A builder of handling cells needs a floor-mounted six-axis industrial robot arm. It loads machines and moves castings, gearboxes and full crates between stations that stand all round it, so no direction may be out of reach. It works indoors in an oily, dusty hall, three shifts a day. The robot must hold its pose when power fails. Turning about the base, shoulder, elbow and wrist bend need mechanical limits besides the controller's. After a motor change, a fitter must be able to find each axis's zero again on site. The robot travels by forklift or crane.

It stands on a machined plate, 27 mm thick, with two 16 mm locating pins on its 0° line, 230 mm either side of the centre. Six M20 threads lie on a 628 mm circle, in pairs at 0° and ±114°, each thread 6° from its pair's middle. An existing cabinet supplies six motor inverters from a 600 V link, and 24 V for brakes and electronics. Its motor cable ends in a size 24B plug, its data cable in an M23 plug.

| Need | Target |
|---|---|
| Yearly volume | 1,500 |
| Payload | 60 kg, its centre up to 150 mm ahead of the tool flange and 120 mm off its axis |
| Extra equipment on the forearm | 30 kg |
| Reach, base axis to wrist centre | 2,033 mm |
| Turn about the base | at least 360° |
| Wrist bend; both wrist rolls | at least ±105°; ±300° |
| Speed of base, shoulder and elbow | at least 90°/s |
| Speed of the three wrist axes | at least 210°/s |
| Repeatability | ±0.1 mm |
| Mass | at most 750 kg |
| Floor area of the fixed base with its sockets | within 850 × 850 mm |
| Running time to overhaul | 20,000 h |
| Tool interface | ISO 9409-1-100-6-M8 |

---

**What the load asks of each joint**

The payload weighs 60 × 9.81 = 589 N. I put the shoulder axis A2 350 mm out from the base axis, and make the link arm 850 mm long. The wrist centre lies 820 mm ahead of the elbow and 145 mm above it. Reach is then 350 + 850 + √(820² + 145²) = 2,033 mm.

The flange stands 170 mm beyond the wrist centre, so the load's centre is up to 320 mm ahead of it. At full stretch the payload alone puts 589 × 2.0 = 1,180 N m on A2. With the arm's own weight and the 30 kg on the forearm I estimate 3,300 N m, still to be measured.

In the wrist the load's lever is √(320² + 120²) = 342 mm, which gives 201 N m on A4 and A5. A6 sees 589 × 0.12 = 71 N m.

**Holding up the arm: a counterbalancer or a longer motor**

A 22 N m servo on a 175:1 reducer gives 22 × 175 × 0.8 = 3,080 N m, too little for A2. A counterbalancer would cure that, but adds two pivots and a wearing unit. A 30 N m motor of the same flange gives 4,200 N m, above the reducer's rated 3,900. It is 40 mm longer and about 5 kg heavier, so I take it and leave the counterbalancer out.

A1 and A3 keep the 22 N m motor, with 141:1 and 140:1. At the same 80% they give 2,480 and 2,460 N m, and A3's smaller reducer is rated at 2,400. The payload asks 589 × 1.17 = 690 N m of A3, and the rest serves the forearm's weight and acceleration.

These three axes use bought cycloidal reducers with their own main bearings. One arcminute of slack at A1 moves the flange 0.6 mm, and no weight takes that slack up, so an ordinary planetary gear is a poor choice there. Each case is held by 24 M10 screws. At A2's 7,700 N m peak each screw carries 7,700 / 0.162 / 24 = 2.0 kN. Friction holds 3.0 kN, at 0.1 and a low preload of 30 kN.

**More than one turn, with a stop and a cable**

A fixed stop cannot allow a full turn. A 40 mm striker and a 50 mm post at 296 mm radius use up 17°. The stop is therefore a steel dog that tips 12° to either side before it blocks against a polyurethane pad, which allows ±185°. A pillar of the base carries the blow down to the foot.

The A1 motor stands on the axis, so the cables cannot rise there. They roll as a U-shaped loop at 216 mm radius, between pedestal and drum. The half circle across the loop's 380 mm rise takes π × 190 = 597 mm, and 185° of travel takes 697 mm. The 1,350 mm conduit covers both, and the loop stays inside the base's floor area.

**Keeping weight out of the wrist**

The three wrist motors weigh 22 kg. At the wrist they would put 22 × 9.81 × 0.82 = 177 N m on A3 and need cables through A4. Behind the elbow they balance the forearm instead, and nothing electric lies in the wrist. The price is three nested shafts along the forearm, 38, 26 and 16 mm across.

The outer tube drives A4's hollow strain wave reducer. The other two shafts end in mitre gears inside the fork. Two toothed belts in one cheek then carry their motion forward to the A5 pivot, which leaves the fork's throat free for the swivelling head.

The motors for A4 and A5 give 4.5 × 81 = 365 N m before losses, and I rate the joints at 250 and 240 N m. A6 has 3 × 80 = 240 N m before a longer train, and is rated at 150 N m. Turning one wrist axis winds the axes beyond it, which the controller must compensate.

A4's output bearing carries the whole wrist. I order it with two rows of rollers for 1,550 N m of tilt, against an estimated 1,350 N m under A3's rated torque. A3's peak is 2.5 times that torque and could bring some 3,400 N m. Before release that peak must be limited, or a stronger bearing ordered.

**Iron behind the elbow, aluminium ahead of it**

Base, column and link arm are ductile iron. Forearm, neck, fork and swivel housing are aluminium A356, because their weight hangs far out on A2 and A3. All are sand cast, mostly on cores, which suits 1,500 a year and hollow shapes with main walls from 9 mm up. That asks for draft, and for stock on the machined faces. The link arm's pockets open outward, so its output screws go in from outside.

The cheek cover and resolver box are gravity die cast. Shrouds, housing and guards are laser-cut steel sheet, rolled or bent. Shafts are turned, with ground seats. Lip seals run on hardened tracks, so the gears can dip in oil while the belts stay dry.

**Cables and zero**

Each motor has one power and one resolver cable. All twelve run in one conduit to the column, where four branch off to A1 and A2. The other eight go on through the link arm and from side to side through the forearm. Split holders close round the finished cable set. It is tested on the bench and changed whole, so one damaged core means a new set.

Sprung gauge pins drop into notches to find the zero of A1 to A5. A6 uses its dowel hole. Every motor has a holding brake that closes without power.

**Putting it together**

The A1 reducer goes under the column, and both onto the base. The A1 motor, the A2 drive and the link arm follow. The wrist is built as a unit and screwed to the empty forearm. The outer shaft then slides in from the rear, belts and wrist motors follow, and the A3 reducer and its motor come last. Covered windows give access to the motor belts. After the forearm is on the link arm come the cable set, the shrouds and the zero setting.

The folded robot hangs from three eyes, or is lifted by fork pockets, an accessory that is screwed to pads on the column.

**Check against the brief**

- Payload and forearm load: met in torque. A2 has 3,300 of 3,900 N m by estimate. A5 has 201 of 240 and A4 201 of 250, which leaves 39 and 49 N m for the wrist's own weight. To be confirmed on the first robot.
- Reach: met, 2,033 mm.
- Base turn: met, 370°.
- Wrist: met, ±119° of bend and ±350° in both rolls.
- Speed: met by ratio. The slowest main axis is A2 at 102°/s, the slowest wrist axis A5 at 245°/s.
- Repeatability: to be tested.
- Mass: met, 665 kg.
- Floor area: met, 741 mm long over the sockets and under 705 mm wide.
- Running time: to be tested. The cheek belts' bearings come to 24,000 h or more by estimate. The life of reducers, belts and cables under the real duty cycle is still to be worked out.
- Tool and floor interfaces, cabinet plugs: met, with six M8 on 100 mm, six M20 holes on 628 mm, 16 mm pin holes 460 mm apart, and 24B and M23 sockets.
- Holding without power: provided by the brakes, to be tested. A2's needs at least 3,300 / 175 = 19 N m, which its order must still state.
- Mechanical limits: missed at full speed, and not yet shown for the arm's weight and a slow overrun. That weight alone can press A2's 40 mm buffer with up to 3,300 / 0.208 = 16 kN, or 13 N/mm², to be checked against the maker's limit. After a full-speed run into a stop the robot needs an overhaul. Even so the stop must halt the arm, so before release buffers, dog and lugs have to be sized anew for full speed with 60 kg on the flange, and then tested. For each of the four axes that means working out the energy of arm, load and motor, then the buffer's stroke and the force behind it. The model doesn't have these stops yet; longer buffers may cost some of the spare travel.
- Oil and dust: gaskets and lip seals are provided, to be tested.
- Zero setting on site, and lifting by crane or forklift: provided for, to be tested. The fork pockets are not part of the robot.
- Volume: the processes suit 1,500 a year.

One weak spot remains in the column. Some shrinkage is expected where its web stands on the disc, and no riser fits there. Because the whole arm hangs on this web, I have an iron chill set into the mould there. The first castings are to be X-rayed at that place, and the X-rays must show that the chill works before the series is cast.

design.py (build123d, millimetres) builds the pieces and their assembly, and ends with product, the parts list, where each made piece names the folder of its shop programs. Its other words: bodies: what moves as one, the first standing still; joins: how the copies of a body hold; joints: a tree, each at 0 in the pose drawn; stops: copies that meet at the end of a range; couples: gears, screws, belts and cables; followers: pushed along until they touch; order: each copy with the way it comes from, and how far; show: about six seconds of the product at work; stands: false if it is held, hung or bolted down; mounted: what a wall, door or bench holds; pushed: stays until it is moved on; part_of: the larger machine; carries: the load of its use; yearly: how many are made in a year; spec: the ratings, loads, sizes and flows of such a product; drives: what moves each axis; tools: tool points with their payload; harnesses: wires and cables with their ends, holds and runs, cut to length; tolerances: datums, sizes and fits that matter, by piece. Part 1 of 5:

FILE: design.py
"""Six-axis industrial robot: 60 kg payload, 2033 mm reach, floor mounted."""
import functools
import math
from collections import namedtuple

from build123d import *


# ---- Axes -------------------------------------------------------------------------------------
SHOULDER_X, SHOULDER_Z = 350, 815
LINK_LENGTH = 850
ARM_OFFSET, ARM_LENGTH = 145, 820
HAND_LENGTH = 170
A1, A2, A3, A4, A5, A6 = 15, -94, 70, 118, 60, 0
TRAVEL = {"A1": (-185, 185), "A2": (-135, 35), "A3": (-120, 158), "A4": (-350, 350), "A5": (-119, 119), "A6": (-350, 350)}

FLOOR_PLATE = 27  # the cell's plate, which the floor bolts screw into; heights count from its top, the robot's mounting face
COLUMN = Pos(0, 0, FLOOR_PLATE)
BASE = COLUMN * Rot(0, 0, A1)
LINK = COLUMN * Pos(SHOULDER_X, 0, SHOULDER_Z) * Rot(0, A2 + 90, 0)
ARM = LINK * Pos(0, 0, LINK_LENGTH) * Rot(0, A3 - 90, 0)
FORK = ARM * Pos(ARM_LENGTH, 0, ARM_OFFSET) * Rot(A4 - 90, 0, 0)
HAND = FORK * Rot(0, 0, -A5)

# ---- Standards --------------------------------------------------------------------------------
PITCH = {3: 0.5, 4: 0.7, 5: 0.8, 6: 1, 8: 1.25, 10: 1.5, 12: 1.75, 16: 2, 20: 2.5}
CLEARANCE = {3: 3.4, 4: 4.5, 5: 5.5, 6: 6.6, 8: 9, 10: 11, 12: 13.5, 20: 22}
CAP_HEAD = {3: (5.5, 2.5), 4: (7, 3), 5: (8.5, 4), 6: (10, 5), 8: (13, 6), 10: (16, 8), 12: (18, 10)}  # ISO 4762: head, socket
KEY_LENGTH = 12
KEY_DEPTH = {4: (2.5, 1.8), 5: (3, 2.3), 6: (3.5, 2.8), 10: (5, 3.3)}  # DIN 6885, by width: in the shaft, in the hub
BEARINGS = {"6002": (15, 32, 9), "6002RS": (15, 32, 9), "6202RS": (15, 35, 11), "3202RS": (15, 35, 15.9), "6905": (25, 42, 9), "6905RS": (25, 42, 9),
            "6906RS": (30, 47, 9), "6807RS": (35, 47, 7), "6907RS": (35, 55, 10), "6813RS": (65, 85, 10)}  # RS: sealed and greased; the others run in oil
NEEDLES, REAR_NEEDLES = (16, 22, 12), (14, 20, 16)  # HK 1612, HK 1416-2RS
SEALS = {"Countershaft seal": (20, 28, 6), "Tube seal": (28, 37, 6), "Inner shaft seal": (16, 22, 3), "Pivot shaft seal": (20, 28, 6), "Swivel seal": (65, 80, 8)}
Circlip = namedtuple("Circlip", "thickness groove slot back lug hole")
CIRCLIPS = {15: Circlip(1, 14.3, 1.1, 2.2, 3.6, 1.7), 25: Circlip(1.2, 23.9, 1.3, 3, 4.4, 2), 35: Circlip(1.5, 33, 1.6, 3.9, 5.6, 2.5),  # DIN 471
            32: Circlip(1.2, 33.7, 1.3, 3.2, 5.4, 2.5)}  # DIN 472
WASHER = (8.4, 16, 1.6)  # ISO 7089 M8
SMALL_WASHER = (8.4, 15, 1.6)  # ISO 7092 M8
TIGHT = 0.0055  # on the radius of a bearing's seat: k5 on shafts, N7 in housings
SLIDING = 0.012  # off the radius of a seat that is pushed into its bearing by hand: g6
HOUSED = {size: outside - 2 * TIGHT for size, (_, outside, _) in BEARINGS.items()}
DRAFT = 1.5
STOCK = 4  # on the machined faces of large castings
FINE_STOCK = 2.5  # on those of small ones
PLAY = 0.06  # off the diameter of a pilot
LEAD = 0.6  # lead-in chamfer
EDGE = 0.5  # break of a machined edge that a hand meets
PIN_PLAY, PIN_POSITION = 0.02, 0.05  # off the diameter of a diamond pin's head (f7); the zone of its hole, from the pilot
UP = (Align.CENTER, Align.CENTER, Align.MIN)

# A screwed joint. The plane lies on the tapped face and looks toward the heads; grip is what lies between.
Bolting = namedtuple("Bolting", "plane spots d grip length")
Pinning = namedtuple("Pinning", "spots d length")  # dowels, half in each piece


def polar(radius, angle):
    return radius * math.cos(math.radians(angle)), radius * math.sin(math.radians(angle))


def ring(circle, count, start=0):
    return [polar(circle / 2, start + 360 * k / count) for k in range(count)]


def corners(across, along):
    return [(u * across / 2, v * along / 2) for u, v in ((1, 1), (-1, 1), (-1, -1), (1, -1))]


def pinned_ring(circle):
    """Ten screws and two dowels, evenly spaced."""
    spots = ring(circle, 12, 15)
    return spots[1:6] + spots[7:], Pinning(spots[::6], 8, 20)


def clusters(*rows):
    """Three groups of screws between a reducer's cranks; a row is a radius and the angle between its three screws."""
    return [polar(radius, middle + k * step) for middle in (30, 150, 270) for radius, step in rows for k in (-1, 0, 1)]


def ahead(x, y=0, z=0):
    return Plane((x, y, z), (0, 0, 1), (1, 0, 0))


def astern(x, y=0, z=0):
    return Plane((x, y, z), (0, 0, 1), (-1, 0, 0))


def near(y, x=0, z=0):
    return Plane((x, y, z), (1, 0, 0), (0, -1, 0))


def far(y, x=0, z=0):
    return Plane((x, y, z), (1, 0, 0), (0, 1, 0))


def above(z, x=0, y=0):
    return Plane((x, y, z), (1, 0, 0), (0, 0, 1))


def below(z, x=0, y=0):
    return Plane((x, y, z), (1, 0, 0), (0, 0, -1))


def radial(radius, angle, z):
    return Plane((*polar(radius, angle), z), (0, 0, 1), (*polar(1, angle), 0))


def spun(plane, angle):
    return Plane(plane.location * Rot(0, 0, angle))


def flipped(plane):
    return Plane(plane.origin, plane.x_dir, -plane.z_dir)


# ---- Bought drives ----------------------------------------------------------------------------
Servo = namedtuple("Servo", "side body cap cap_side flange pilot circle screw shaft shoulder shaft_length key end_screw")
MAIN_MOTOR = Servo(155, 215, 60, 112, 14, 130, 165, 10, 32, 6, 58, 10, 10)
LONG_MOTOR = MAIN_MOTOR._replace(body=255)  # A2 bears the arm without a counterbalance
BELT_MOTOR = Servo(104, 180, 35, 100, 11, 95, 115, 8, 19, 10, 39.5, 6, 6)
DIRECT_MOTOR = BELT_MOTOR._replace(body=137, shaft_length=30)
SOCKET_SPACING, SOCKET_RISE, SOCKET_REACH = 40, 17, 22
MOTOR_PILOT_RISE = 3.5
MOTOR_SEAL, MOTOR_SEAL_SEAT = (35, 47, 6), below(MOTOR_PILOT_RISE)  # flush in the pilots of A1 to A3: keeps the reducer's oil from bearing, windings and brake

Cycloid = namedtuple("Cycloid", "rim circle flange pilot body output length cranks room ratio")
BIG_GEAR = Cycloid(350, 324, 22, 296, 272, 244, 125, 134, 252, 141)  # A1
SHOULDER_GEAR = BIG_GEAR._replace(ratio=175)  # A2: the same frame with another first stage
ELBOW_GEAR = Cycloid(320, 296, 20, 270, 252, 236, 102, 118, 220, 140)
RING_PINS = 40
CASE_SCREWS, PILOT_DEPTH, ROOM_DEPTH, RECESS = 24, 8, 28, 5
MOTOR_GAP = 110  # from a reducer's seat to its motor's
O_RING_SEAT = {3: 1.15, 2: 0.75}  # half the depth of a groove, by its cord
HUB_RINGS = {5: 56, 6: 28}  # the O-rings on the outputs of A5 and A6 lie round these diameters
INPUT_SCREW_Z = 72
BIG_CLUSTERS = clusters((104, 12), (80, 15.5))
ELBOW_CLUSTERS = clusters((90, 12.5), (70, 16))
ELBOW_RING = ring(220, 30, 6)

Wave = namedtuple("Wave", "rim circle screws flange body depth output rise rows")  # rows: the heights of the output bearing's rollers
WAVE_40 = Wave(160, 146, 24, 14, 130, 38, 98, 24, (9,))  # A5
HOLLOW_WAVE = WAVE_40._replace(circle=148, output=116, rise=32, rows=(7, 21))  # A4; two full rows of rollers, back to back, bear the whole wrist
WAVE_32 = Wave(152, 140, 16, 12, 112, 34, 84, 23, (8,))
WAVE_RATIO = 80

# ---- Base -------------------------------------------------------------------------------------
FOOT = 26
FOOT_OUTLINE = [(345, 75, 110), (175, 268, 420), (-62, 352, 110), (-215, 272, 110), (-314, 105, 60), (-352, 74, 20)]  # one half: x, y, corner radius
FLOOR_BOLTS, FLOOR_SEAT = [polar(314, pair + side) for pair in (0, 114, -114) for side in (-6, 6)], 44
FLOOR_PINS = Pinning(ring(460, 2), 16, 40)  # the floor plate's two locating pins
PEDESTAL_R, PEDESTAL_WALL, PEDESTAL_PLATE = 148, 11, 30
A1_SEAT_Z = 480
PEDESTAL_TOP = A1_SEAT_Z - BIG_GEAR.length
RELIEF_R, RELIEF = 45, 4  # the cast hollow in the middle of a hub
TOOLING_HOLES, TOOLING_D = ring(50, 4, 45), 9  # hold the castings on the mill
SHEET = 2
DRUM_R, DRUM_TOP, DRUM_RIM, DRUM_ARC = 258, 358, 46, 150  # radius inside the sheet
BAND_R, BAND_LOW, BAND_TOP, BAND_RIM, BAND_ARC = 265, 350, 479, 406, 179.6
DRUM_SCREW_Z, BAND_SCREW_Z, SHROUD_SCREWS = 36, 469, (-62, 0, 62)
DRUM_ANGLES, BAND_ANGLES = (DRUM_ARC / 2 + 0.2, -DRUM_ARC / 2 - 0.2), (105, -75)
LINER = 6  # the cable loop glides on it
LOOP_R = 216  # the cable loop between pedestal and drum

PLATE, BEND_R = 3, 4
HOUSING_BACK, HOUSING_HALF, HOUSING_TOP, HOUSING_DEPTH, HOUSING_T = -368, 150, 326, 149, 4
BOX_X, BOX_Z, BOX_W, BOX_H, BOX_DEPTH, BOX_WALL = -292, 209, 148, 160, 88, 6
BOX_PLACE = near(-HOUSING_HALF, BOX_X, BOX_Z)
WINDOW, WINDOW_Y = (84, 34), -52
GLANDS, GLAND_D = [(11 * k - 33, 0) for k in range(7)], 5.8  # for the data lead and the six resolver cables
BOARD_SIZE, BOARD_T, BOARD_Y, BOARD_Z = (112, 90), 1.6, 17, 16
RESOLVER_PLUGS, DATA_PLUG = [(15 * k - 37.5, 12) for k in range(6)], (-50, 12)
GASKET = 1  # drawn as cut; the screws squeeze it by a fifth
POWER_PLACE = astern(HOUSING_BACK + HOUSING_T, 100, 150)  # the socket comes on the cable set, and is put through the wall from inside
POWER_HOOD, POWER_FLANGE = (120, 43, 32), (150, 55, 8)  # size 24B
POWER_WINDOW = (POWER_HOOD[0] + 2, POWER_HOOD[1] + 2)
POWER_BACK, DATA_BACK = 24, 16  # depth of the sockets' closed backs
CONTACT_WASHERS = {6: (6.4, 12, 1.2), 10: (10.5, 20, 1.6)}
DATA_PLACE, DATA_HOLE = astern(HOUSING_BACK, -90, 250), 20  # M23

# A1 trailing stop: the column's striker tips the dog over, against a pad at one end of the block's slot, and meets it just past 186 degrees
STOP_R, STOP_BLOCK, STOP_BLOCK_X = 296, (72, 286, 36), -308
STRIKER, STRIKER_LOW, STRIKER_REACH = (30, 40), 444, 53  # its size, and how far its flank gets past the middle
DOG_T, DOG_PIVOT_Z, DOG_TILT, DOG_PLAY = 25, 100, 12, 0.3
DOG_LENGTH, DOG_NECK, DOG_WIDTHS = 372, 335, (68, 50)  # widths under and over the block
DOG_SLOT, STOP_PAD = (32, 164), (28, 36, 34)  # between the pads
STOP_SLOT = (DOG_SLOT[0], DOG_SLOT[1] + 2 * STOP_PAD[1])
DOG_WAY = (DOG_SLOT[0], STOP_SLOT[1] + 4)  # in the sheet under the block: the dog clears it over the pads' whole length
PIN_SHANK, PIN_JOURNAL, PIN_HEAD, PIN_GRIP = (25, 30), (28, 28), (36, 7), 0.045  # diameters and lengths; the shank is s6 in H7
DOG_WASHER = (28.1, 40, 2)  # DIN 988
PILLAR, PILLAR_X, PILLAR_TOP = (38, 130), -329, HOUSING_TOP + 1  # takes the blow down to the foot
STOP_DOWELS = Pinning([(0, 21), (0, -21)], 12, 30)
DOG_SEAT = ahead(-STOP_R + DOG_T / 2 + 0.5 - PIN_JOURNAL[1], 0, DOG_PIVOT_Z)
HOOD_TOP, HOOD_FRONT, HOOD_WEB, HOOD_BACK, HOOD_HALF = 410, -313, -338, -374, 88

# ---- Rotating column --------------------------------------------------------------------------
DISC_R, DISC_LOW, DISC_TOP, DISC_FLAT = 318, 480, 504, 311
HUB_R, HUB_TOP, TOWER_R = 184, 524, 100
TOWER_WALL, TOWER_BOSS = 15, (22, 32)  # the A1 motor's tower is hollow, with a boss for each screw
COLUMN_TOOLING = [polar(162, 157.5), polar(162, 217.5), polar(290, 50), polar(290, 100)]  # holes that hold it on the mill
WELL_OUTLINE = [(-234, 0, 0), (-228, -130, 70), (-80, -178, 200), (72, -178, 75), (100, -48, 40), (176, -26, 0), (178, 0, 0),
                (174, 72, 0), (128, 88, 40), (60, 166, 80), (-115, 142, 150), (-226, 62, 70)]
WELL_ROOM = [(-222, 0, 100), (-216, -121, 58), (-78, -165, 187), (61, -165, 62), (89, -62, 60), (112, -20, 30), (112, 82, 30),
             (55, 152, 67), (-110, 130, 137), (-214, 55, 57)]
WELL_RIM_Z, WELL_SLOPE = 785, 0.82
WEB_OUTLINE = [(110, 492, 0), (212, 492, 0), (452, 668, 0), (330, 900, 0), (188, 942, 8), (110, 868, 0)]
WEB_ROOM = [(90, 524, 0), (236, 524, 10), (352, 609, 3), (262, 628, 60), (160, 720, 100), (146, 800, 20), (90, 800, 0)]
WEB_NEAR, WEB_FAR = -34, 80
SHOULDER_R, A2_SEAT_Y = 193, -25
PAD_X, PAD_Y, PAD_Z, PAD_SIZE, PAD_HOLES = (-70, 61), -197, 626, (30, 104), (-34, 26)  # for the transport forks
FAR_PAD_Y, SHOULDER_EYE = 182, above(1000, 270)
Buffer = namedtuple("Buffer", "d length stud y")
A2_BUFFER, A3_BUFFER = Buffer(40, 40, 10, -72), Buffer(36, 40, 8, -80)
A2_STOP_R, A2_BUFFERS, A2_LUG = 208, ((-58, 1), (158, -1)), 21  # angle of each buffer's face, and the way it looks
A2_LUG_SIZE, A2_LUG_REACH = (50, 58), 97
HEEL_LENGTH, HEEL_ROOT, HEEL_FAR = 170, (18, 75), 8  # the forward lug runs back into the web as a ramp; the root lies that far inside the buffer's line
CABLE_SLOT, CABLE_SLOT_AT = (150, 60), (222, 126)
GUARD_TOP, GUARD_REACH, GUARD_Y = 592, 72, (-25, 105)

# ---- Link arm ---------------------------------------------------------------------------------
LINK_LOW_R, LINK_TOP_R, LINK_TAPER, LINK_WAIST_R = 154, 144, 3.4, 220
LINK_PARTING, LINK_INNER, LINK_OUTER, LINK_WALL, LINK_EDGE = -135, -100, -288, 9, 28
LINK_FACE = [(-170, -208, 0), (-30, -238, 500), (105, LINK_OUTER, 260), (765, LINK_OUTER, 180), (925, -200, 200), (1010, -180, 0)]  # z, y, radius
Hub = namedtuple("Hub", "z gear seat skirt radius pocket floor")
LOW_HUB = Hub(0, SHOULDER_GEAR, A2_SEAT_Y, -61, LINK_LOW_R, 132, -188)
A3_SEAT_Y = -48
TOP_HUB = Hub(LINK_LENGTH, ELBOW_GEAR, A3_SEAT_Y, -82, LINK_TOP_R, 125, -174)
LINK_PADS, LINK_PAD, LINK_PAD_Y, LINK_PAD_PITCH = (213, 645), (72, 44), -298, 35
LINK_WINDOW = 140  # the conduit passes through the beam
LINK_SLEEVE = (-103, 22)  # from and to along the conduit, from the holder's screws
CAM_BAND_R, CAM_BAND, LUG_HEIGHTS = 174, (-72, 4), (90, 72)
A3_STOP_R, A3_LUG = 204, (-132, -98)
A3_FACES = (16, -13, -83)  # angles of the forearm's buffer, of the back of its lug, and of the link's buffer, which meets that back
SOCKET_GAP = 4  # bored round a reducer's case

# ---- Forearm ----------------------------------------------------------------------------------
ARM_HALF, ARM_WALL, ARM_EDGE = 58, 10, 22
ARM_OUTLINE = [(-280, 210, 0), (430, 224, 0), (430, 66, 0), (318, 56, 110), (130, -128, 170), (-105, -132, 90), (-280, -10, 0)]
ARM_ROOM = [(-80, 203, 12), (364, 210, 12), (364, 74, 12), (312, 66, 110), (126, -117, 160), (-80, -120, 12)]
BELT_ROOM = [(-218, 198, 12), (-101, 200, 12), (-101, -100, 20), (-173, -62, 12), (-173, 98, 8), (-218, 98, 12)]
NECK_R, NECK_SHOULDER, ARM_FRONT, NECK_PILOT, NECK_PILOT_DEPTH, NECK_SCREW_R = 88, 378, 400, 120, 6.5, 76
NECK_SEAM, NECK_END, SKIRT_R = 447, 493, 85.5
BELT_CENTRES = 150
BELT_TAKE_UP = 2  # each way, in the slots along which the A4 and A5 motors slide to tension their belts
MOTOR_SLOT = (BELT_MOTOR.pilot + 0.1 + 2 * BELT_TAKE_UP, BELT_MOTOR.pilot + 0.1)
A6_MOTOR_SEAT = astern(-232, 0, ARM_OFFSET)
A5_MOTOR_SEAT = astern(-187, 0, ARM_OFFSET - BELT_CENTRES)
A4_MOTOR_SEAT = astern(-155, BELT_CENTRES, ARM_OFFSET)
SLIDING_SEATS = [spun(A4_MOTOR_SEAT, 90), A5_MOTOR_SEAT]
BELT_CASE_X = -90
BELT_WINDOWS = [Plane(Pos(BELT_CASE_X, 0, 0) * Rot(0, 0, 1) * spun(ahead(0, 140, 160), 90).location), spun(far(ARM_HALF, -150, 29), 90)]
ARM_STEP_Z = 86
ARM_BOSSES, ARM_BOSS_TOP = (-171, 204), 238  # for a load on the forearm
ARM_FIN = [(100, -120, 0), (8, -222, 14), (-28, -212, 14), (-70, -120, 0)]
CABLE_PORT, CABLE_PORT_D = (252, 78), 56  # an M23 plug passes beside the other seven cables
REAR_WALL_X, REAR_BEARING_X = -100, -98

# ---- Wrist ------------------------------------------------------------------------------------
FORK_SEAT, FORK_START = -372, -325
FORK_ROWS = [(-325, 85, -85, 85, 2), (-290, 83, -83, 83, 2), (-250, 78, -80, 80, 2.1), (-210, 73, -78, 78, 2.4), (-175, 69, -82, 76, 3),
             (-140, 66, -96, 74, 4), (-110, 64, -109, 70, 5.5), (-80, 62, -116, 60, 7), (-40, 61, -117, 48, 8), (0, 60, -117, 44, 8),
             (35, 60, -117, 44, 8), (70, 60, -117, 44, 8)]  # x, half width, bottom, top, fullness
THROAT = [(120, 56, 0), (-128, 56, 26), (-146, -22, 90), (-98, -100, 50), (120, -100, 0)]
CHEEK_R, CHEEK_BACK, CHEEK_HALF, CHEEK_RIM, CHEEK_FLOOR, CHEEK_TOP, COVER_HEIGHT = 60, -312, 68, 13, 64, 91, 23
COVER_SPOTS = [(x, side * y) for x, y in ((-229, 59), (-160, 57.5), (-92, 55.5), (-22, 54), (34, 41)) for side in (1, -1)] + [(CHEEK_BACK + CHEEK_RIM / 2, 0)]
BELLY_X, BELLY_Z, ACCESS, ACCESS_HOLE, ACCESS_PLATE = -231, -84, (96, 64), (60, 36), 5
SWIVEL_R, SWIVEL_TOP, A5_SEAT_Z, A6_SEAT_X = 80, 54, -73, 124
A5_BUFFER, A5_STOP_R, A5_STOP_ANGLE = Buffer(30, 20, 8, 0), 118, TRAVEL["A5"][1] + 2  # in the fork's throat, where the rim of the swivel's head meets it
A5_NEST, A5_RIB, A5_RIB_X = (56, 40), (20, 34), -146  # each buffer stands in a cast nest, at the end of a rib across the throat
A5_STROKE = 4  # degrees into a buffer, over which the belt cheek's lower edges are scalloped for the head
SWIVEL_SEAL_SEAT = above(SWIVEL_TOP - BEARINGS["6813RS"][2])
PINION_SEAT_X, PINION_PILOT, CARRIER_FLANGE = 78, 66, 88
COUNTER_5_X, COUNTER_6_X = -260, -190
BRIDGE, BRIDGE_WAY, BRIDGE_X = (144, 92, 6), (134, 64), (COUNTER_5_X + COUNTER_6_X) / 2
BRIDGE_DOWELS = Pinning([(28, 40), (-28, -40)], 5, 12)
SMALL_HEAD = 4  # of the 5 mm diamond pin, whose shoulder is kept under the piece that it locates
GEAR_HOUSING_SEAT = astern(FORK_START)
MITRE_MODULE, MITRE_TEETH, MITRE_FACE, MITRE_FRONT, MITRE_BACK = 2, 30, 12, 23, 44  # front and back from the apex
BELT_PITCH, BELT_LAND, BELT_BACK = 5, 0.57, 1.2  # HTD 5M; land and back from the cords
GROOVE_D, GROOVE_SINK, GROOVE_FLARE, TOOTH_EDGE = 3.3, 0.5, 6, 0.45
TEETH, BELT_WIDTH, BELT_PLAY, PULLEY_FLANGE = 36, 15, 1, 1
PULLEY_FACE = BELT_WIDTH + BELT_PLAY
PULLEY_HUB, PULLEY_RECESS = 14, 27  # a cheek pulley's length from its bearing to its end washer
PULLEY_HALF = PULLEY_FACE / 2 + PULLEY_FLANGE
PITCH_R = TEETH * BELT_PITCH / (2 * math.pi)
TIP_R = round(PITCH_R - BELT_LAND, 2)
BELT_6_Z, BELT_5_Z, MOTOR_BELT = 78.5, 99, 31  # middles of the belts; the last from a motor's flange
BELT_5_X, BELT_4_X = A5_MOTOR_SEAT.origin.X + MOTOR_BELT, A4_MOTOR_SEAT.origin.X + MOTOR_BELT
SHAFT_4, SHAFT_5, SHAFT_6 = (-166, 484), (-183, 556), (-200, 681)  # from and to along the forearm
THROAT_WALL_X, THROAT_BEARING_X, THROAT_BOSS_X, THROAT_BORE = -156, -151, -131, 28
FOOT_BEARING_Z = -108  # the pivot shaft is located in the thin cheek
CAP_PLACES = [ahead(THROAT_BOSS_X - 1), below(-116)]
# Each cheek belt is tensioned by a roller on its back, whose eccentric is turned and then clamped by its screw
Belt = namedtuple("Belt", "centres z length width idler_x side")  # the idler lies behind A5, on that side
LONG_BELT, SHORT_BELT = CHEEK_BELTS = Belt(-COUNTER_5_X, BELT_5_Z, 710, BELT_WIDTH, -140, -1), Belt(-COUNTER_6_X, BELT_6_Z, 570, 12, -95, 1)
UPPER_DECK, LOWER_DECK = (belt.z - (belt.width + BELT_PLAY) / 2 - PULLEY_FLANGE - 1 for belt in CHEEK_BELTS)  # each pulley stands right on a bearing
IDLER_R, IDLER_THROW, IDLER_POST = BEARINGS["3202RS"][1] / 2, 3, 21
FLANGE_D, FLANGE_CIRCLE, FLANGE_RECESS, FLANGE_DOWEL = 125, 100, (63, 6), 8  # ISO 9409-1-100-6-M8
FLANGE_T = HAND_LENGTH - A6_SEAT_X - WAVE_32.rise

# ---- Seats of the drives and of the conduit's clamps ------------------------------------------
A1_SEAT = below(A1_SEAT_Z)
A2_SEAT = near(A2_SEAT_Y, SHOULDER_X, SHOULDER_Z)
A3_SEAT = near(A3_SEAT_Y)
A2_MOUTH, A3_MOUTH = A2_SEAT.offset(12), near(-ARM_HALF)  # the cast faces in which those two seats are sunk
A4_SEAT = astern(FORK_SEAT)
A5_SEAT = below(A5_SEAT_Z)
A6_SEAT = ahead(A6_SEAT_X)
CONDUIT_D, CLAMP_RISE, CLAMP_FOOT, CLAMP_SPOTS = 50, 40, (50, 52, 8), [(15, 19), (-15, -19)]
CLAMP_Z, HANGER_Z, CLAMP_SEAT = 498, 486, 70
BASE_CLAMPS = [spun(above(FOOT, *polar(LOOP_R, angle)), angle) for angle in (132, 80)]
COLUMN_CLAMPS = [spun(below(HANGER_Z, *polar(LOOP_R, 80)), -80), spun(above(CLAMP_Z, *polar(272, 172)), 172),
                 spun(above(CLAMP_Z, *polar(254, -93)), -93)]
ARM_CONDUIT_D, BRANCH_D = 45, 34.5
LINK_CLAMPS = [spun(far(LINK_OUTER + LINK_WALL, 0, z), angle) for z, angle in zip(LINK_PADS, (180, 0))]
WELL_CLAMP = above(HUB_TOP - 1, -168)
ARM_CLAMPS = [spun(far(ARM_HALF - 1, -128, -62), 135)]
ARM_PORTS = [near(1 - ARM_HALF, *CABLE_PORT), far(ARM_HALF - 1, *CABLE_PORT)]


# ---- Runs of the cheek belts ------------------------------------------------------------------
def bent_spans(belt, offset):
    """Length and slope of the spans from the rear and the front pulley to an idler at that offset from their line of centres."""
    reach, runs = PITCH_R + BELT_BACK + IDLER_R, (belt.centres + belt.idler_x, -belt.idler_x)
    return [(math.sqrt(run ** 2 + offset ** 2 - reach ** 2), math.asin(reach / math.hypot(run, offset)) - math.atan2(offset, run)) for run in runs]


def idler_offset(belt):
    """Where the idler takes up the belt's length."""
    tight, slack = 0, PITCH_R + IDLER_R
    while slack - tight > 0.001:
        offset = (tight + slack) / 2
        bent = sum(span + slope * (PITCH_R + BELT_BACK + IDLER_R) for span, slope in bent_spans(belt, offset))
        tight, slack = (offset, slack) if belt.centres + TEETH * BELT_PITCH + bent > belt.length else (tight, offset)
    return round(tight, 2)


IDLER_SEATS = [above(belt.z - PULLEY_HALF, belt.idler_x, belt.side * idler_offset(belt)) for belt in CHEEK_BELTS]


# ---- Screwed joints, each in the frame of the piece that is tapped ----------------------------
def case_bolting(seat, gear):
    return Bolting(seat, ring(gear.circle, CASE_SCREWS), 10, gear.flange, 35)


def motor_bolting(seat, motor):
    return Bolting(seat, ring(motor.circle, 4, 45), motor.screw, motor.flange, 30 if motor.screw == 10 else 25)


def wave_bolting(seat, wave):
    return Bolting(seat, ring(wave.circle, wave.screws, 180 / wave.screws), 5, wave.flange, 25)


def wave_boss(wave):
    """Radius of the case inside its screws' heads."""
    return wave.circle / 2 - 6


def motor_seat(seat):
    return flipped(seat).offset(MOTOR_GAP)


def clamp_bolting(seat):
    return Bolting(seat, CLAMP_SPOTS, 6, CLAMP_FOOT[2], 16)


A1_CASE, A2_CASE, A3_CASE = case_bolting(A1_SEAT, BIG_GEAR), case_bolting(A2_SEAT, BIG_GEAR), case_bolting(A3_SEAT, ELBOW_GEAR)
A1_MOTOR, A2_MOTOR, A3_MOTOR = (motor_bolting(motor_seat(seat), MAIN_MOTOR) for seat in (A1_SEAT, A2_SEAT, A3_SEAT))
WRIST_MOTORS = [motor_bolting(seat, BELT_MOTOR) for seat in (A4_MOTOR_SEAT, A5_MOTOR_SEAT, A6_MOTOR_SEAT)]
SLOT_SCREWS = [b._replace(grip=b.grip + SMALL_WASHER[2]) for b in WRIST_MOTORS[:2]]  # hardened washers bridge the slots in the sliding motors' flanges
A4_CASE, A5_CASE, A6_CASE = wave_bolting(A4_SEAT, HOLLOW_WAVE), wave_bolting(A5_SEAT, WAVE_40), wave_bolting(A6_SEAT, WAVE_32)
A1_OUTPUT = Bolting(above(BIG_GEAR.length), BIG_CLUSTERS, 12, PEDESTAL_PLATE, 45)
A2_OUTPUT = A1_OUTPUT._replace(grip=A2_SEAT_Y - BIG_GEAR.length - LOW_HUB.floor, length=55)
A3_OUTPUT = Bolting(above(ELBOW_GEAR.length), ELBOW_CLUSTERS, 10, A3_SEAT_Y - ELBOW_GEAR.length - TOP_HUB.floor, 40)
A3_OUTPUT_RING = A3_OUTPUT._replace(spots=ELBOW_RING, d=8, length=35)
(A4_SPOTS, A4_DOWELS), (A5_SPOTS, A5_DOWELS) = pinned_ring(92), pinned_ring(78)
PULLER = 4.2  # the core of the M5 thread by which these pins are drawn
NECK_WEB_T, CHEEK_WEB_T = 12, 11
A4_OUTPUT = Bolting(above(HOLLOW_WAVE.rise), A4_SPOTS, 8, NECK_WEB_T + WASHER[2], 25)
A5_OUTPUT = Bolting(above(WAVE_40.rise), A5_SPOTS, 8, CHEEK_WEB_T + WASHER[2], 25)
A6_OUTPUT = Bolting(above(WAVE_32.rise), ring(48, 8, 22.5), 8, 8.5, 20)
A6_DOWEL = Pinning([polar(36, 0)], 6, 16)  # the flange fits one way only
A1_DOWEL = Pinning([polar(104, 90)], 10, 24)  # lines up the pedestal's screws
TOOL_HOLES = Bolting(above(FLANGE_T), ring(FLANGE_CIRCLE, 6, 30), 8, 0, 12)
NECK_SCREWS = Bolting(below(0), [polar(NECK_SCREW_R, side + k * 26) for side in (90, 270) for k in (-1, 0, 1)], 8, ARM_FRONT - NECK_SHOULDER, 40)
NECK_DOWEL = A1_DOWEL._replace(spots=[(NECK_SCREW_R, 0)])  # clocks the neck, which carries A4's zero gauge, on the forearm
COVER_SCREWS = Bolting(above(CHEEK_TOP), COVER_SPOTS, 5, 8, 16)
BELLY_SCREWS = Bolting(below(BELLY_Z, BELLY_X), corners(78, 46), 5, ACCESS_PLATE + GASKET, 16)
WINDOW_SCREWS = [BELLY_SCREWS._replace(plane=window) for window in BELT_WINDOWS]
BEARING_CAP_SCREWS = Bolting(astern(REAR_WALL_X, 0, ARM_OFFSET), ring(70, 3), 5, 6, 16)
GEAR_HOUSING_SCREWS = Bolting(GEAR_HOUSING_SEAT, ring(77, 6, 30), 5, 5, 16)
IDLER_SCREWS = [Bolting(seat, [(IDLER_THROW, 0)], 6, PULLEY_FACE + 1, 25) for seat in IDLER_SEATS]
BRIDGE_SCREWS = Bolting(above(CHEEK_FLOOR, BRIDGE_X), corners(110, 80) + [(0, 40), (0, -40)], 5, BRIDGE[2], 16)
HUB_HOLES = Bolting(above(CHEEK_FLOOR), ring(77, 6, -90), 5, 4, 12)
HUB_SCREWS = HUB_HOLES._replace(spots=HUB_HOLES.spots[4:])
BRACKET_SCREWS = HUB_HOLES._replace(spots=HUB_HOLES.spots[:4], grip=22, length=30)  # through bracket and hub
PINION_SCREWS = Bolting(ahead(PINION_SEAT_X), ring(77, 4, 45), 5, 5, 16)
DRUM_SCREWS = [Bolting(radial(DRUM_R, middle + a, DRUM_SCREW_Z), [(0, 0)], 6, SHEET, 10) for middle in DRUM_ANGLES for a in SHROUD_SCREWS]
BAND_SCREWS = [Bolting(radial(BAND_R, middle + a, BAND_SCREW_Z), [(0, 0)], 6, SHEET, 10) for middle in BAND_ANGLES for a in SHROUD_SCREWS]
GUARD_SCREWS = Bolting(astern(-DISC_FLAT, 0, 492), [(0, -10), (0, 45)], 6, SHEET, 10)
HOUSING_SCREWS = Bolting(above(FOOT, -285), [(0, -105), (0, 105)], 10, HOUSING_T + CONTACT_WASHERS[10][2], 20)
EARTH_SCREW, EARTH_PAD = Bolting(above(FOOT - 2, -215, 34), [(0, 0)], 6, 1 + CONTACT_WASHERS[6][2], 12), 36  # the lug lies on bare, milled iron
BOX_SCREWS = Bolting(BOX_PLACE, corners(112, 104), 4, BOX_WALL, 10)
LID_SCREWS = Bolting(above(BOX_DEPTH), corners(BOX_W - 16, BOX_H - 16), 5, PLATE + GASKET, 12)
BOARD_SCREWS = Bolting(above(BOARD_Z, 0, BOARD_Y), corners(BOARD_SIZE[0] - 30, BOARD_SIZE[1] - 10) + [(0, 0)], 3, BOARD_T, 8)
POWER_SCREWS = Bolting(POWER_PLACE, corners(138, 32), 4, HOUSING_T, 12)
POWER_THREADS = POWER_SCREWS._replace(plane=Plane.XY)
DATA_SCREWS = Bolting(DATA_PLACE, corners(22.6, 22.6), 3, 3, 8)
STOP_SCREWS = Bolting(above(PILLAR_TOP, PILLAR_X), [(0, -42), (0, 0), (0, 42)], 12, 23, 45)
HOOD_SCREWS = Bolting(above(STOP_BLOCK[2]), [(-14, y) for y in (-70, 70)], 6, PLATE, 12)
PAD_SCREWS = [Bolting(plane.offset(DOG_SLOT[1] / 2 + STOP_PAD[1]), [(0, 0)], 8, (STOP_BLOCK[1] - DOG_SLOT[1]) / 2 - STOP_PAD[1], 35)
              for plane in (near(0, -STOP_R - STOP_BLOCK_X, STOP_BLOCK[2] / 2), far(0, -STOP_R - STOP_BLOCK_X, STOP_BLOCK[2] / 2))]
PAD_THREAD = PAD_SCREWS[0]._replace(plane=Plane.XY)
SLEEVE_THREADS = Bolting(below(0), ring(LINK_PAD_PITCH, 2), 6, 12, 20)
LINK_CLAMP_SCREWS = [SLEEVE_THREADS._replace(plane=flipped(clamp)) for clamp in LINK_CLAMPS]
PORT_SCREWS = [Bolting(port, [(0, 38), (0, -38)], 6, 8, 16) for port in ARM_PORTS]
PAD_EYES = [above(PAD_Z + PAD_SIZE[1] / 2 - 2, PAD_X[0], y) for y in (PAD_Y + 10, FAR_PAD_Y - 14)]
EYE_BOLTS = [Bolting(plane, [(0, 0)], 10, 0, 13) for plane in (*PAD_EYES, SHOULDER_EYE)]  # the folded robot hangs from all three
FLOOR_WASHER = (21, 37, 3)  # ISO 7089 M20
FLOOR = Bolting(above(0), FLOOR_BOLTS, 20, FOOT - 1 + FLOOR_WASHER[2], 55)


def stop_face(axis, radius, angle, way):
    """A plane on the ray at that angle from a joint's axis, which looks along the way round."""
    return Plane(axis.location * Rot(0, 0, angle) * Pos(radius, 0, 0) * Rot(-90 * way, 0, 0))


def buffer_bolting(buffer, x, z, *ray):
    return Bolting(stop_face(near(buffer.y, x, z), *ray).offset(-buffer.length), [(0, 0)], buffer.stud, 0, 14)


A2_STOPS = [buffer_bolting(A2_BUFFER, SHOULDER_X, SHOULDER_Z, A2_STOP_R, *ray) for ray in A2_BUFFERS]
A3_STOP, LINK_STOP = buffer_bolting(A3_BUFFER, 0, 0, A3_STOP_R, A3_FACES[0], 1), buffer_bolting(A3_BUFFER, 0, LINK_LENGTH, A3_STOP_R, A3_FACES[2], 1)
A3_LUG_BACK = stop_face(near(A3_BUFFER.y), A3_STOP_R, A3_FACES[1], -1)
A5_FACES = [stop_face(above(A5_BUFFER.y), A5_STOP_R, -way * A5_STOP_ANGLE, way).offset(1 - SWIVEL_R) for way in (1, -1)]
A5_STOPS = [A3_STOP._replace(plane=face.offset(-A5_BUFFER.length), d=A5_BUFFER.stud) for face in A5_FACES]

# Zero gauges: a cartridge's sprung pin, once pressed, drops into a notch on the neighbouring link; A6 is set by its dowel hole
Cartridge = namedtuple("Cartridge", "thread tip seat hexagon")  # tip and seat: from the notched face
LONG_CARTRIDGE, SHORT_CARTRIDGE = Cartridge(8, 1.2, 14.5, 13), Cartridge(4, 0.5, 5.5, 7)
Gauge = namedtuple("Gauge", "plane cartridge", defaults=[LONG_CARTRIDGE])  # the plane lies on the notched face
NOTCH_D, GAUGE_ANGLE, GAUGE_Z, GAUGE_WELL, GAUGE_FLAT = 3, 156, 59, 20, 7.8
NOTCH_R, NOTCH_PLUG = BAND_R + 4, (8, 10, 11)  # A1's notch is on a plug in the column's rim: its shank's diameter and length, its head's diameter
HOLDER, HOLDER_LEG = (70, 20, 70), 12  # an angle, dowelled on the stop block; its zero is the cartridge's seat
HOLDER_PLACE = spun(above(PILLAR_TOP + STOP_BLOCK[2], *polar(NOTCH_R + LONG_CARTRIDGE.seat, GAUGE_ANGLE)), GAUGE_ANGLE)
HOLDER_SCREWS = Bolting(Plane(Pos(-STOP_BLOCK_X, 0, -PILLAR_TOP) * HOLDER_PLACE.location), [(36.5, 0)], 6, HOLDER_LEG, 20)
HOLDER_DOWELS = BRIDGE_DOWELS._replace(spots=[(22, 0), (51, 0)])
PLUG_SEAT = radial(BAND_R, GAUGE_ANGLE, HOLDER_PLACE.origin.Z + GAUGE_Z)
# The reducers of A2, A3 and A5 come with their notch ground true to a dowel hole in the case, and the dowel clocks the case on its casting
CASE_NOTCH = {SHOULDER_GEAR: radial(SHOULDER_GEAR.body / 2, 125, 55), ELBOW_GEAR: radial(ELBOW_GEAR.body / 2, -145, 44)}
CASE_DOWELS = {gear: A1_DOWEL._replace(spots=[polar(gear.circle / 2, 180 / CASE_SCREWS)]) for gear in CASE_NOTCH}
WAVE_DOWEL = BRIDGE_DOWELS._replace(spots=[(-WAVE_40.circle / 2, 0)])
COLLAR_NOTCH, WAVE_NOTCH = above(HOLLOW_WAVE.rim / 2, FORK_START - 17), above(WAVE_40.rise - 4, -58)
BAND_HOLE = (GAUGE_ANGLE - BAND_ANGLES[0], PLUG_SEAT.origin.Z, NOTCH_PLUG[2] + 3)
A1_GAUGE = Gauge(ahead(-LONG_CARTRIDGE.seat, 0, GAUGE_Z))
LINK_GAUGES = [Gauge(Plane(near(hub.seat, 0, hub.z).location * CASE_NOTCH[hub.gear].location)) for hub in (LOW_HUB, TOP_HUB)]
A4_GAUGE = Gauge(radial(HOLLOW_WAVE.rim / 2, -90, ARM_LENGTH + COLLAR_NOTCH.origin.X - ARM_FRONT), SHORT_CARTRIDGE)
A5_GAUGE = Gauge(Plane(A5_SEAT.location * WAVE_NOTCH.location))

# M10 x 1 ports, two to each oil room; A1 is filled and vented from above and has a third at its lowest place: the seat of the plug, and the length of the drilling
Port = namedtuple("Port", "plane length")
SEALING_RING = (10.2, 14, 1)  # DIN 7603
COLUMN_PLUGS = [Port(above(HUB_TOP - 1, *polar(114, angle)), 20) for angle in (165, 195)]
COLUMN_PLUGS += [Port(far(17, SHOULDER_X, SHOULDER_Z + z), 20) for z in (116, -116)]
DRAIN = Port(radial(BIG_GEAR.body / 2 - 0.5, -130, BIG_GEAR.length - 20.5), 11)  # in the A1 reducer's case, just above its seal, behind the drum's band
ARM_PLUGS = [Port(far(A3_SEAT_Y + MOTOR_GAP, x, 0), 88) for x in (92, -92)]
FORK_PLUGS = [Port(far(y, x), 24) for x, y in ((-262, 77), (-200, 69.5))]  # the mitre gears dip in oil
SWIVEL_PLUGS = [Port(far(72, x, -16), 38) for x in (14, -14)]


# ---- Features that many pieces share ----------------------------------------------------------
def outline(points):
    """A polygon of (x, y) or (x, y, corner radius)."""
    if sum(a[0] * b[1] - a[1] * b[0] for a, b in zip(points, [*points[1:], points[0]])) < 0:
        points = points[::-1]
    with BuildSketch() as shape:
        Polygon(*[p[:2] for p in points], align=None)
        for x, y, radius in (p for p in points if len(p) > 2 and p[2]):
            fillet(shape.vertices().sort_by_distance((x, y, 0))[0], radius)
    return shape.face()


def oblong(size, radius):
    return outline([(x, y, radius) for x, y in corners(*size[:2])])


def disc(d):
    return Face(Wire.make_circle(d / 2))


def slot(length, width):
    with BuildSketch() as shape:
        SlotOverall(length, width)
    return shape.face()


def sector(inner, outer, start, end, radius):
    with BuildSketch() as shape:
        with Locations(Rot(0, 0, (start + end) / 2 + 180)):
            Circle(outer)
            Circle(inner, mode=Mode.SUBTRACT)
        Polygon((0, 0), *[polar(2 * outer, start + (end - start) * k / 4) for k in range(5)], align=None, mode=Mode.INTERSECT)
        fillet(shape.vertices(), radius)
    return shape.face()


def prism(face, plane, height, taper=0, edge=0):
    """The face extruded along the plane's normal, with draft, and with a radius round its top."""
    with BuildPart() as body:
        extrude(face, height, dir=(0, 0, 1), taper=taper)
        if edge:
            fillet(body.faces().sort_by(Axis.Z)[-1].edges(), edge)
    return plane.location * body.solid()


def drafted(points, near_depth, far_depth=None, edge=0, taper=1):
    """A side outline (x, z), drawn to both sides of a parting at y = 0."""
    with BuildPart() as body:
        add(prism(outline(points), near(0), near_depth, taper, edge))
        add(prism(outline([(p[0], -p[1], *p[2:]) for p in points]), far(0), far_depth or near_depth, taper, edge))
    return body.part


def layer(low, high, reach=400):
    """All between two heights, with draft from a parting at y = 0."""
    return drafted([(-reach, low), (reach, low), (reach, high), (-reach, high)], reach)


def turned(profile, plane=Plane.XY):
    """A profile of (radius, height) revolved about the plane's normal."""
    return plane.location * Solid.revolve(Plane.XZ * outline(profile), 360, Axis.Z)


def tube(bore, outside, low, high, plane=Plane.XY):
    return turned([(bore / 2, low), (outside / 2, low), (outside / 2, high), (bore / 2, high)], plane)


def block(x, y, z):
    return Solid.make_box(x[1] - x[0], y[1] - y[0], z[1] - z[0], Plane((x[0], y[0], z[0])))


def cut(*solids):
    add(list(solids), mode=Mode.SUBTRACT)


def at_spots(plane, spots, solid):
    return [plane.location * Pos(*spot) * solid for spot in spots]


def holes(plane, spots, d, depth, clear=0):
    """Plain holes into the face that the plane lies on; clear also takes away what stands above it."""
    return at_spots(plane, spots, tube(0, d, -depth, clear))


def seat(plane, d, depth, clear=10):
    """A bore with its lead-in."""
    return turned([(0, -depth), (d / 2, -depth), (d / 2, -LEAD), (d / 2 + LEAD, 0), (d / 2 + LEAD, clear), (0, clear)], plane)


def rim_break(plane, d):
    """Takes the edge off a boss's machined face."""
    return turned([(d / 2 - 2 * EDGE, EDGE), (d / 2 + EDGE, -2 * EDGE), (d / 2 + EDGE, EDGE)], plane)


def edge_break(plane, start, end):
    """Takes a straight edge off a machined face; the metal lies to its left."""
    run = Vector(end) - Vector(start)
    section = outline([(2 * EDGE, EDGE), (-EDGE, -2 * EDGE), (-EDGE, EDGE)])
    return plane.location * prism(section, Plane((*start, 0), (-run.Y, run.X, 0), run), run.length)


def thread_depth(bolting):
    return math.ceil(bolting.length - bolting.grip + 1.5 * PITCH[bolting.d])


def core_depth(bolting):
    return thread_depth(bolting) + 2 * PITCH[bolting.d]


def tapped(*boltings):
    """The threads of screwed joints, with the core holes beyond them."""
    cutters = []
    for b in boltings:
        core, depth = (b.d - PITCH[b.d]) / 2, thread_depth(b)
        hole = turned([(0, 1), (b.d / 2, 1), (b.d / 2, -depth), (core, -depth), (core, -core_depth(b)), (0, -core_depth(b) - 0.36 * core)])
        cutters += at_spots(b.plane, b.spots, hole)
    return cutters


def dowel_holes(plane, pinning, depth=None):
    return holes(plane, pinning.spots, pinning.d, depth or pinning.length / 2 + 1)


def dowel_sockets(pinning):
    """Blind holes up into a piece that seats on z = 0."""
    return holes(Plane.XY, pinning.spots, pinning.d, 0, pinning.length / 2 + 1)


def head_holes(pinning):
    """In the piece that is located: the round pin's hole, and the smaller one for the diamond pin's head."""
    return pinning._replace(spots=pinning.spots[:-1]), pinning._replace(spots=pinning.spots[-1:], d=SMALL_HEAD)


def circlip_groove(d, middle, plane=Plane.XY):
    clip = CIRCLIPS[d]
    return tube(*sorted((clip.groove, 2 * d - clip.groove)), middle - clip.slot / 2, middle + clip.slot / 2, plane)


def beside(d, face, way):
    """The diameter and middle of a circlip that lies on that side of a face."""
    return d, face + way * CIRCLIPS[d].slot / 2


def gauge_hole(gauge):
    return tube(0, gauge.cartridge.thread, 0, gauge.cartridge.seat + 1, gauge.plane)


def notch(plane):
    return turned([(0, -1.5), (NOTCH_D / 2, -0.6), (NOTCH_D / 2, 0), (0, 0)], plane)

def key_width(d):
    """To DIN 6885; the thin tubes take a low key, and their hubs are ordered with its keyway."""
    return {15: 5, 19: 6, 25: 4, 32: 10, 35: 4}[d]


def key_plane(d, z):
    return Plane((d / 2 - KEY_DEPTH[key_width(d)][0], 0, z), (0, 0, 1), (1, 0, 0))


def keyseat(d, z):
    return prism(slot(KEY_LENGTH, key_width(d)), key_plane(d, z), 6)


def keyway(d, low, high):
    width = key_width(d)
    return block((0, d / 2 + KEY_DEPTH[width][1]), (-width / 2, width / 2), (low, high))


def folded(points, thickness, radius, plane, width):
    """Sheet bent at right angles; the points follow one face, and the metal lies to their left."""
    ways = [(Vector(b) - Vector(a)).normalized() for a, b in zip(points, points[1:])]
    right, left = [], []
    for point, before, after in zip(points, [ways[0], *ways], [*ways, ways[-1]]):
        turn = round(before.cross(after).Z)
        shift = Vector(0, 0, thickness).cross(before + after if turn else before)
        right.append((*point, (0, radius + thickness, radius)[turn]))
        left.append((point[0] + shift.X, point[1] + shift.Y, (0, radius, radius + thickness)[turn]))
    return prism(outline(right + left[::-1]), plane, width)


# ---- Base frame -------------------------------------------------------------------------------
PEDESTAL_LEAN = math.tan(math.radians(DRAFT)) * PEDESTAL_TOP
PEDESTAL_FACE = spun(above(PEDESTAL_TOP), 180)


def pedestal_room():
    """Runs on under the foot."""
    under, inner = PEDESTAL_TOP - PEDESTAL_PLATE - 2, PEDESTAL_R - PEDESTAL_WALL
    return turned([(0, -70), (inner + PEDESTAL_LEAN - 6, -70), (inner + PEDESTAL_LEAN, -STOCK), (inner, under, 10), (0, under)])


def foot_outline():
    return outline(FOOT_OUTLINE + [(x, -y, r) for x, y, r in FOOT_OUTLINE[::-1]])


def base_blank():
    lean, top = PEDESTAL_LEAN, PEDESTAL_TOP + RECESS + STOCK
    with BuildPart() as casting:
        add(prism(foot_outline(), above(-STOCK), FOOT + STOCK, 2, 5))
        add(turned([(0, FOOT - 1), (PEDESTAL_R + lean + 20, FOOT - 1), (PEDESTAL_R + lean + 20, FOOT), (PEDESTAL_R + lean, FOOT, 14),
                    (PEDESTAL_R, top), (118, top), (117, PEDESTAL_TOP + STOCK, 3), (RELIEF_R + 4, PEDESTAL_TOP + STOCK),
                    (RELIEF_R - 4, PEDESTAL_TOP - RELIEF, 4), (0, PEDESTAL_TOP - RELIEF)]))
        cut(pedestal_room())
        add(prism(sector(DRUM_R - 12, DRUM_R + 2, -DRUM_ARC, DRUM_ARC, 4), above(FOOT), DRUM_RIM - FOOT, DRAFT))  # carries the drum
        add(prism(oblong(PILLAR, 10), above(FOOT - 6, PILLAR_X), PILLAR_TOP + STOCK - FOOT + 6, 1))
    return casting.part


def make_base_frame():
    top = above(PEDESTAL_TOP + RECESS)
    with BuildPart() as base:
        add(base_blank())
        cut(tube(0, 800, -10, 0), tube(0, 320, 0, 10, top), tube(2 * DRUM_R, 2 * DRUM_R + 10, FOOT, DRUM_RIM + 1))
        chamfer(base.faces().sort_by(Axis.Z)[0].outer_wire().edges(), EDGE)
        cut(seat(top, BIG_GEAR.output, RECESS), prism(oblong(PILLAR, 1), STOP_SCREWS.plane, 10), tube(0, PIN_SHANK[0], -PILLAR[0], 0, DOG_SEAT))
        underside = below(PEDESTAL_TOP - PEDESTAL_PLATE)
        cut(*holes(underside, BIG_CLUSTERS, CLEARANCE[12], 40), *holes(top, TOOLING_HOLES, TOOLING_D, 50),
            *holes(above(FOOT), FLOOR_BOLTS, CLEARANCE[20], FOOT))
        cut(*holes(underside, BIG_CLUSTERS, 20, 0, 5), *at_spots(above(FOOT), FLOOR_BOLTS, seat(Plane.XY, FLOOR_SEAT, 1, 1)), tube(0, EARTH_PAD, 0, 3, EARTH_SCREW.plane))
        cut(*dowel_holes(below(0), FLOOR_PINS, FOOT), *dowel_holes(STOP_SCREWS.plane, STOP_DOWELS), *dowel_holes(PEDESTAL_FACE, A1_DOWEL))
        cut(*tapped(HOUSING_SCREWS, STOP_SCREWS, EARTH_SCREW, *DRUM_SCREWS, *map(clamp_bolting, BASE_CLAMPS)))
    return base.part


# ---- Rotating column --------------------------------------------------------------------------
def gear_room(plane, gear, past):
    """The oil room between a reducer and its motor as cast, run on past both seats."""
    mouth, room, throat = gear.pilot / 2 - STOCK, gear.room / 2, MAIN_MOTOR.pilot / 2 - STOCK
    return turned([(0, past), (mouth - 1, past), (mouth, STOCK - PILOT_DEPTH - 1, 3), (room, STOCK - PILOT_DEPTH - 1, 3), (room - 1, -ROOM_DEPTH, 4),
                   (throat + 2, -ROOM_DEPTH, 8), (throat - 1, -MOTOR_GAP - past), (0, -MOTOR_GAP - past)], plane)


def gear_seats(plane, gear):
    """What is machined away for a reducer and its motor."""
    return [tube(0, gear.rim + 6, 0, 25, plane), seat(plane, gear.pilot, PILOT_DEPTH + 1),
            tube(0, 2 * TOWER_R + 8, 0, 10, motor_seat(plane)), seat(motor_seat(plane), MAIN_MOTOR.pilot, 8)]


def buffer_lug(face, size, parting, reach):
    """A cast lug behind a stop's face, standing on the parting."""
    rise = parting.to_local_coords(face.origin).Z
    middle = face.origin - parting.z_dir * rise - face.z_dir * (size[0] / 2 - rise * math.tan(math.radians(1)))
    return prism(oblong(size, 6), Plane(middle, face.z_dir, parting.z_dir), reach, 1, 2)


def stop_heel():
    """The lug that catches the falling arm: it stands across the web's edge and the shoulder, and slopes back into the web."""
    face, (length, width) = A2_STOPS[0].plane, A2_LUG_SIZE
    front = face.origin.Y * math.tan(math.radians(1))
    side = [(front, width / 2, 6), (length - 15, width / 2, 60), *[(HEEL_LENGTH, -inward, 6) for inward in HEEL_ROOT], (front, -width / 2, 6)]
    ramp = [(-10, -A2_LUG_REACH), (length - 5, -A2_LUG_REACH, 40), (HEEL_LENGTH + 5, WEB_NEAR + 14), (HEEL_LENGTH + 5, WEB_FAR), (-10, WEB_FAR)]
    with BuildPart() as heel:
        add(drafted(side, A2_LUG_REACH + 1, HEEL_FAR, 4))
        add(prism(outline(ramp), above(-100), 200), mode=Mode.INTERSECT)
    return Plane((face.origin.X, 0, face.origin.Z), -face.z_dir, face.x_dir).location * heel.part


@functools.cache
def column_skin():
    rim = [(x, WELL_RIM_Z + WELL_SLOPE * x) for x in (200, -260)]
    shoulder = far(0, SHOULDER_X, SHOULDER_Z)
    motor_y = A2_SEAT_Y + MOTOR_GAP
    with BuildPart() as body:
        add(tube(0, 2 * DISC_R, DISC_LOW - 1, DISC_TOP + 1, spun(Plane.XY, 90)) & layer(DISC_LOW, DISC_TOP))
        add(tube(0, 2 * (BAND_R + STOCK), 400, 600) & layer(BAND_RIM, 495))
        add(drafted([(DISC_R - 2 - STRIKER[0] / 2 + u, STRIKER_LOW + 25 + v, 4) for u, v in corners(STRIKER[0], 50)], STRIKER[1] / 2, edge=2))
        add(tube(0, 2 * HUB_R, 400, 600) & layer(490, HUB_TOP + 2))
        add(prism(outline(WELL_OUTLINE), above(490), 500) & drafted([(-260, 480), (200, 480), *rim], 200))
        add(drafted(WEB_OUTLINE, -WEB_NEAR, WEB_FAR, 10))
        add(turned([(0, A2_SEAT_Y - 12), (SHOULDER_R - 1, A2_SEAT_Y - 12, 5), (SHOULDER_R, 0), (SHOULDER_R - 2, motor_y, 6), (0, motor_y)], shoulder))
        cut(turned([(TOWER_R + 2, 18, 6), (SHOULDER_R - 16, 18, 10), (SHOULDER_R - 14, motor_y + 1), (TOWER_R, motor_y + 1)], shoulder))
        add(prism(disc(2 * TOWER_R), shoulder.offset(motor_y - 1), STOCK + 1, 2))
        for x in PAD_X:
            add(prism(oblong((PAD_SIZE[0] + 2, PAD_SIZE[1] + 2), 7), near(-140, x, PAD_Z), -140 - PAD_Y, DRAFT, 2))
            add(prism(oblong((PAD_SIZE[0] + 2, PAD_SIZE[1] + 2), 7), far(130, x, PAD_Z), FAR_PAD_Y - 130, DRAFT, 2))
        add(drafted([(SHOULDER_EYE.origin.X + u, SHOULDER_EYE.origin.Z - 15 + v, 4) for u, v in corners(36, 30)], 17, edge=3))
        add(stop_heel())
        add(buffer_lug(A2_STOPS[1].plane, A2_LUG_SIZE, near(0), A2_LUG_REACH))
        add(prism(disc(36), near(0, 168, 632), 72, 2, 6))
        gusset = outline([(0, 495), (0, 625), (-40, 625), (-150, 503), (-150, 495)])
        add(prism(gusset, Plane.YZ.offset(190), 40) & prism(oblong((18, 300), 2), near(0, 206, 560), 160, 1))
    return body.part


def tower_room():
    """Cores out the A1 motor's tower; it is the air space over that reducer's oil."""
    r, floor, (d, length) = TOWER_R - TOWER_WALL, ROOM_DEPTH - MOTOR_GAP, TOWER_BOSS
    with BuildPart() as room:
        add(turned([(0, floor - 1), (r + 14, floor - 1), (r + 14, floor), (r, floor, 12), (r - 1, -TOWER_WALL, 4), (0, -TOWER_WALL)], A1_MOTOR.plane))
        cut(*at_spots(A1_MOTOR.plane, A1_MOTOR.spots, turned([(0, 0), (d / 2, 0), (d / 2, -length, 5), (0, -length)])))
    return room.part


@functools.cache
def column_rooms():
    """The motor's well, the room under the disc, and the oil room of A2; each is a core."""
    with BuildPart() as well:
        add(prism(outline([(x, -y, r) for x, y, r in WELL_ROOM]), below(1000), 1000 - HUB_TOP, edge=6))
        add(drafted(WEB_ROOM, -WEB_NEAR - 13, WEB_FAR - 13))
        cut(turned([(0, 500), (TOWER_R + 1, 500), (TOWER_R - 1, A1_SEAT_Z + MOTOR_GAP + STOCK), (0, A1_SEAT_Z + MOTOR_GAP + STOCK)]))
    with BuildPart() as under:
        add(turned([(0, 390), (BAND_R - 9, 390), (BAND_R - 10, HANGER_Z - 2, 3), (177, HANGER_Z - 2, 2), (176, A1_SEAT_Z - STOCK), (0, A1_SEAT_Z - STOCK)]))
        add(gear_room(A1_SEAT, BIG_GEAR, 12))
        add(tower_room())
    return well.part, under.part, gear_room(A2_SEAT, BIG_GEAR, 45)


def column_windows():
    """The oval hole for the cables of A1 and A2, and the slot by which the conduit passes the disc."""
    radius, angle = CABLE_SLOT_AT
    return [prism(slot(120, 50), Plane((52, -92, 612), (0, 0, 1), (*polar(1, -22), 0)), 60),
            prism(slot(*CABLE_SLOT), spun(above(470, *polar(radius, angle)), angle + 90), 45) & tube(2 * HUB_R + 4, 2 * BAND_R - 22, 460, 520)]


def make_rotating_column():
    with BuildPart() as column:
        add(column_skin())
        for room in (*column_rooms(), *column_windows(), *gear_seats(A1_SEAT, BIG_GEAR), *gear_seats(A2_SEAT, BIG_GEAR)):
            cut(room)
        cut(block((-330, -DISC_FLAT), (-100, 100), (470, 510)), *[tube(0, CLAMP_SEAT, 0, 8, clamp) for clamp in (*COLUMN_CLAMPS, WELL_CLAMP)],
            tube(2 * BAND_R, 2 * BAND_R + 40, BAND_RIM - 1, DISC_LOW - 0.5), *[tube(0, 20.5, 0, 8, eye) for eye in PAD_EYES])
        cut(*holes(A1_SEAT, COLUMN_TOOLING, TOOLING_D, 47), tube(0, NOTCH_PLUG[0], -13, 1, PLUG_SEAT), *dowel_holes(A2_SEAT, CASE_DOWELS[SHOULDER_GEAR]),
            *tapped(A1_CASE, A2_CASE, A1_MOTOR, A2_MOTOR, GUARD_SCREWS, *EYE_BOLTS, *FORK_PADS, *FAR_FORK_PADS, *BAND_SCREWS, *A2_STOPS,
                    *map(clamp_bolting, (*COLUMN_CLAMPS, WELL_CLAMP))))
        cut(*[cutter for port in COLUMN_PLUGS for cutter in plug_hole(port)])
        cut(seat(A2_MOUTH, BIG_GEAR.rim + 6, 1, 1), rim_break(A2_MOTOR.plane, 2 * TOWER_R))
    return column.part


def plug_hole(port):
    return [turned([(0, 6), (8, 6), (8, 0), (5, 0), (5, -11), (4.5, -11), (4.5, -port.length), (0, -port.length)], port.plane)]


FORK_PADS = [Bolting(near(PAD_Y, x, PAD_Z), [(0, z) for z in PAD_HOLES], 10, 0, 16) for x in PAD_X]
FAR_FORK_PADS = [Bolting(far(FAR_PAD_Y, x, PAD_Z), [(0, -z) for z in PAD_HOLES], 10, 0, 16) for x in PAD_X]
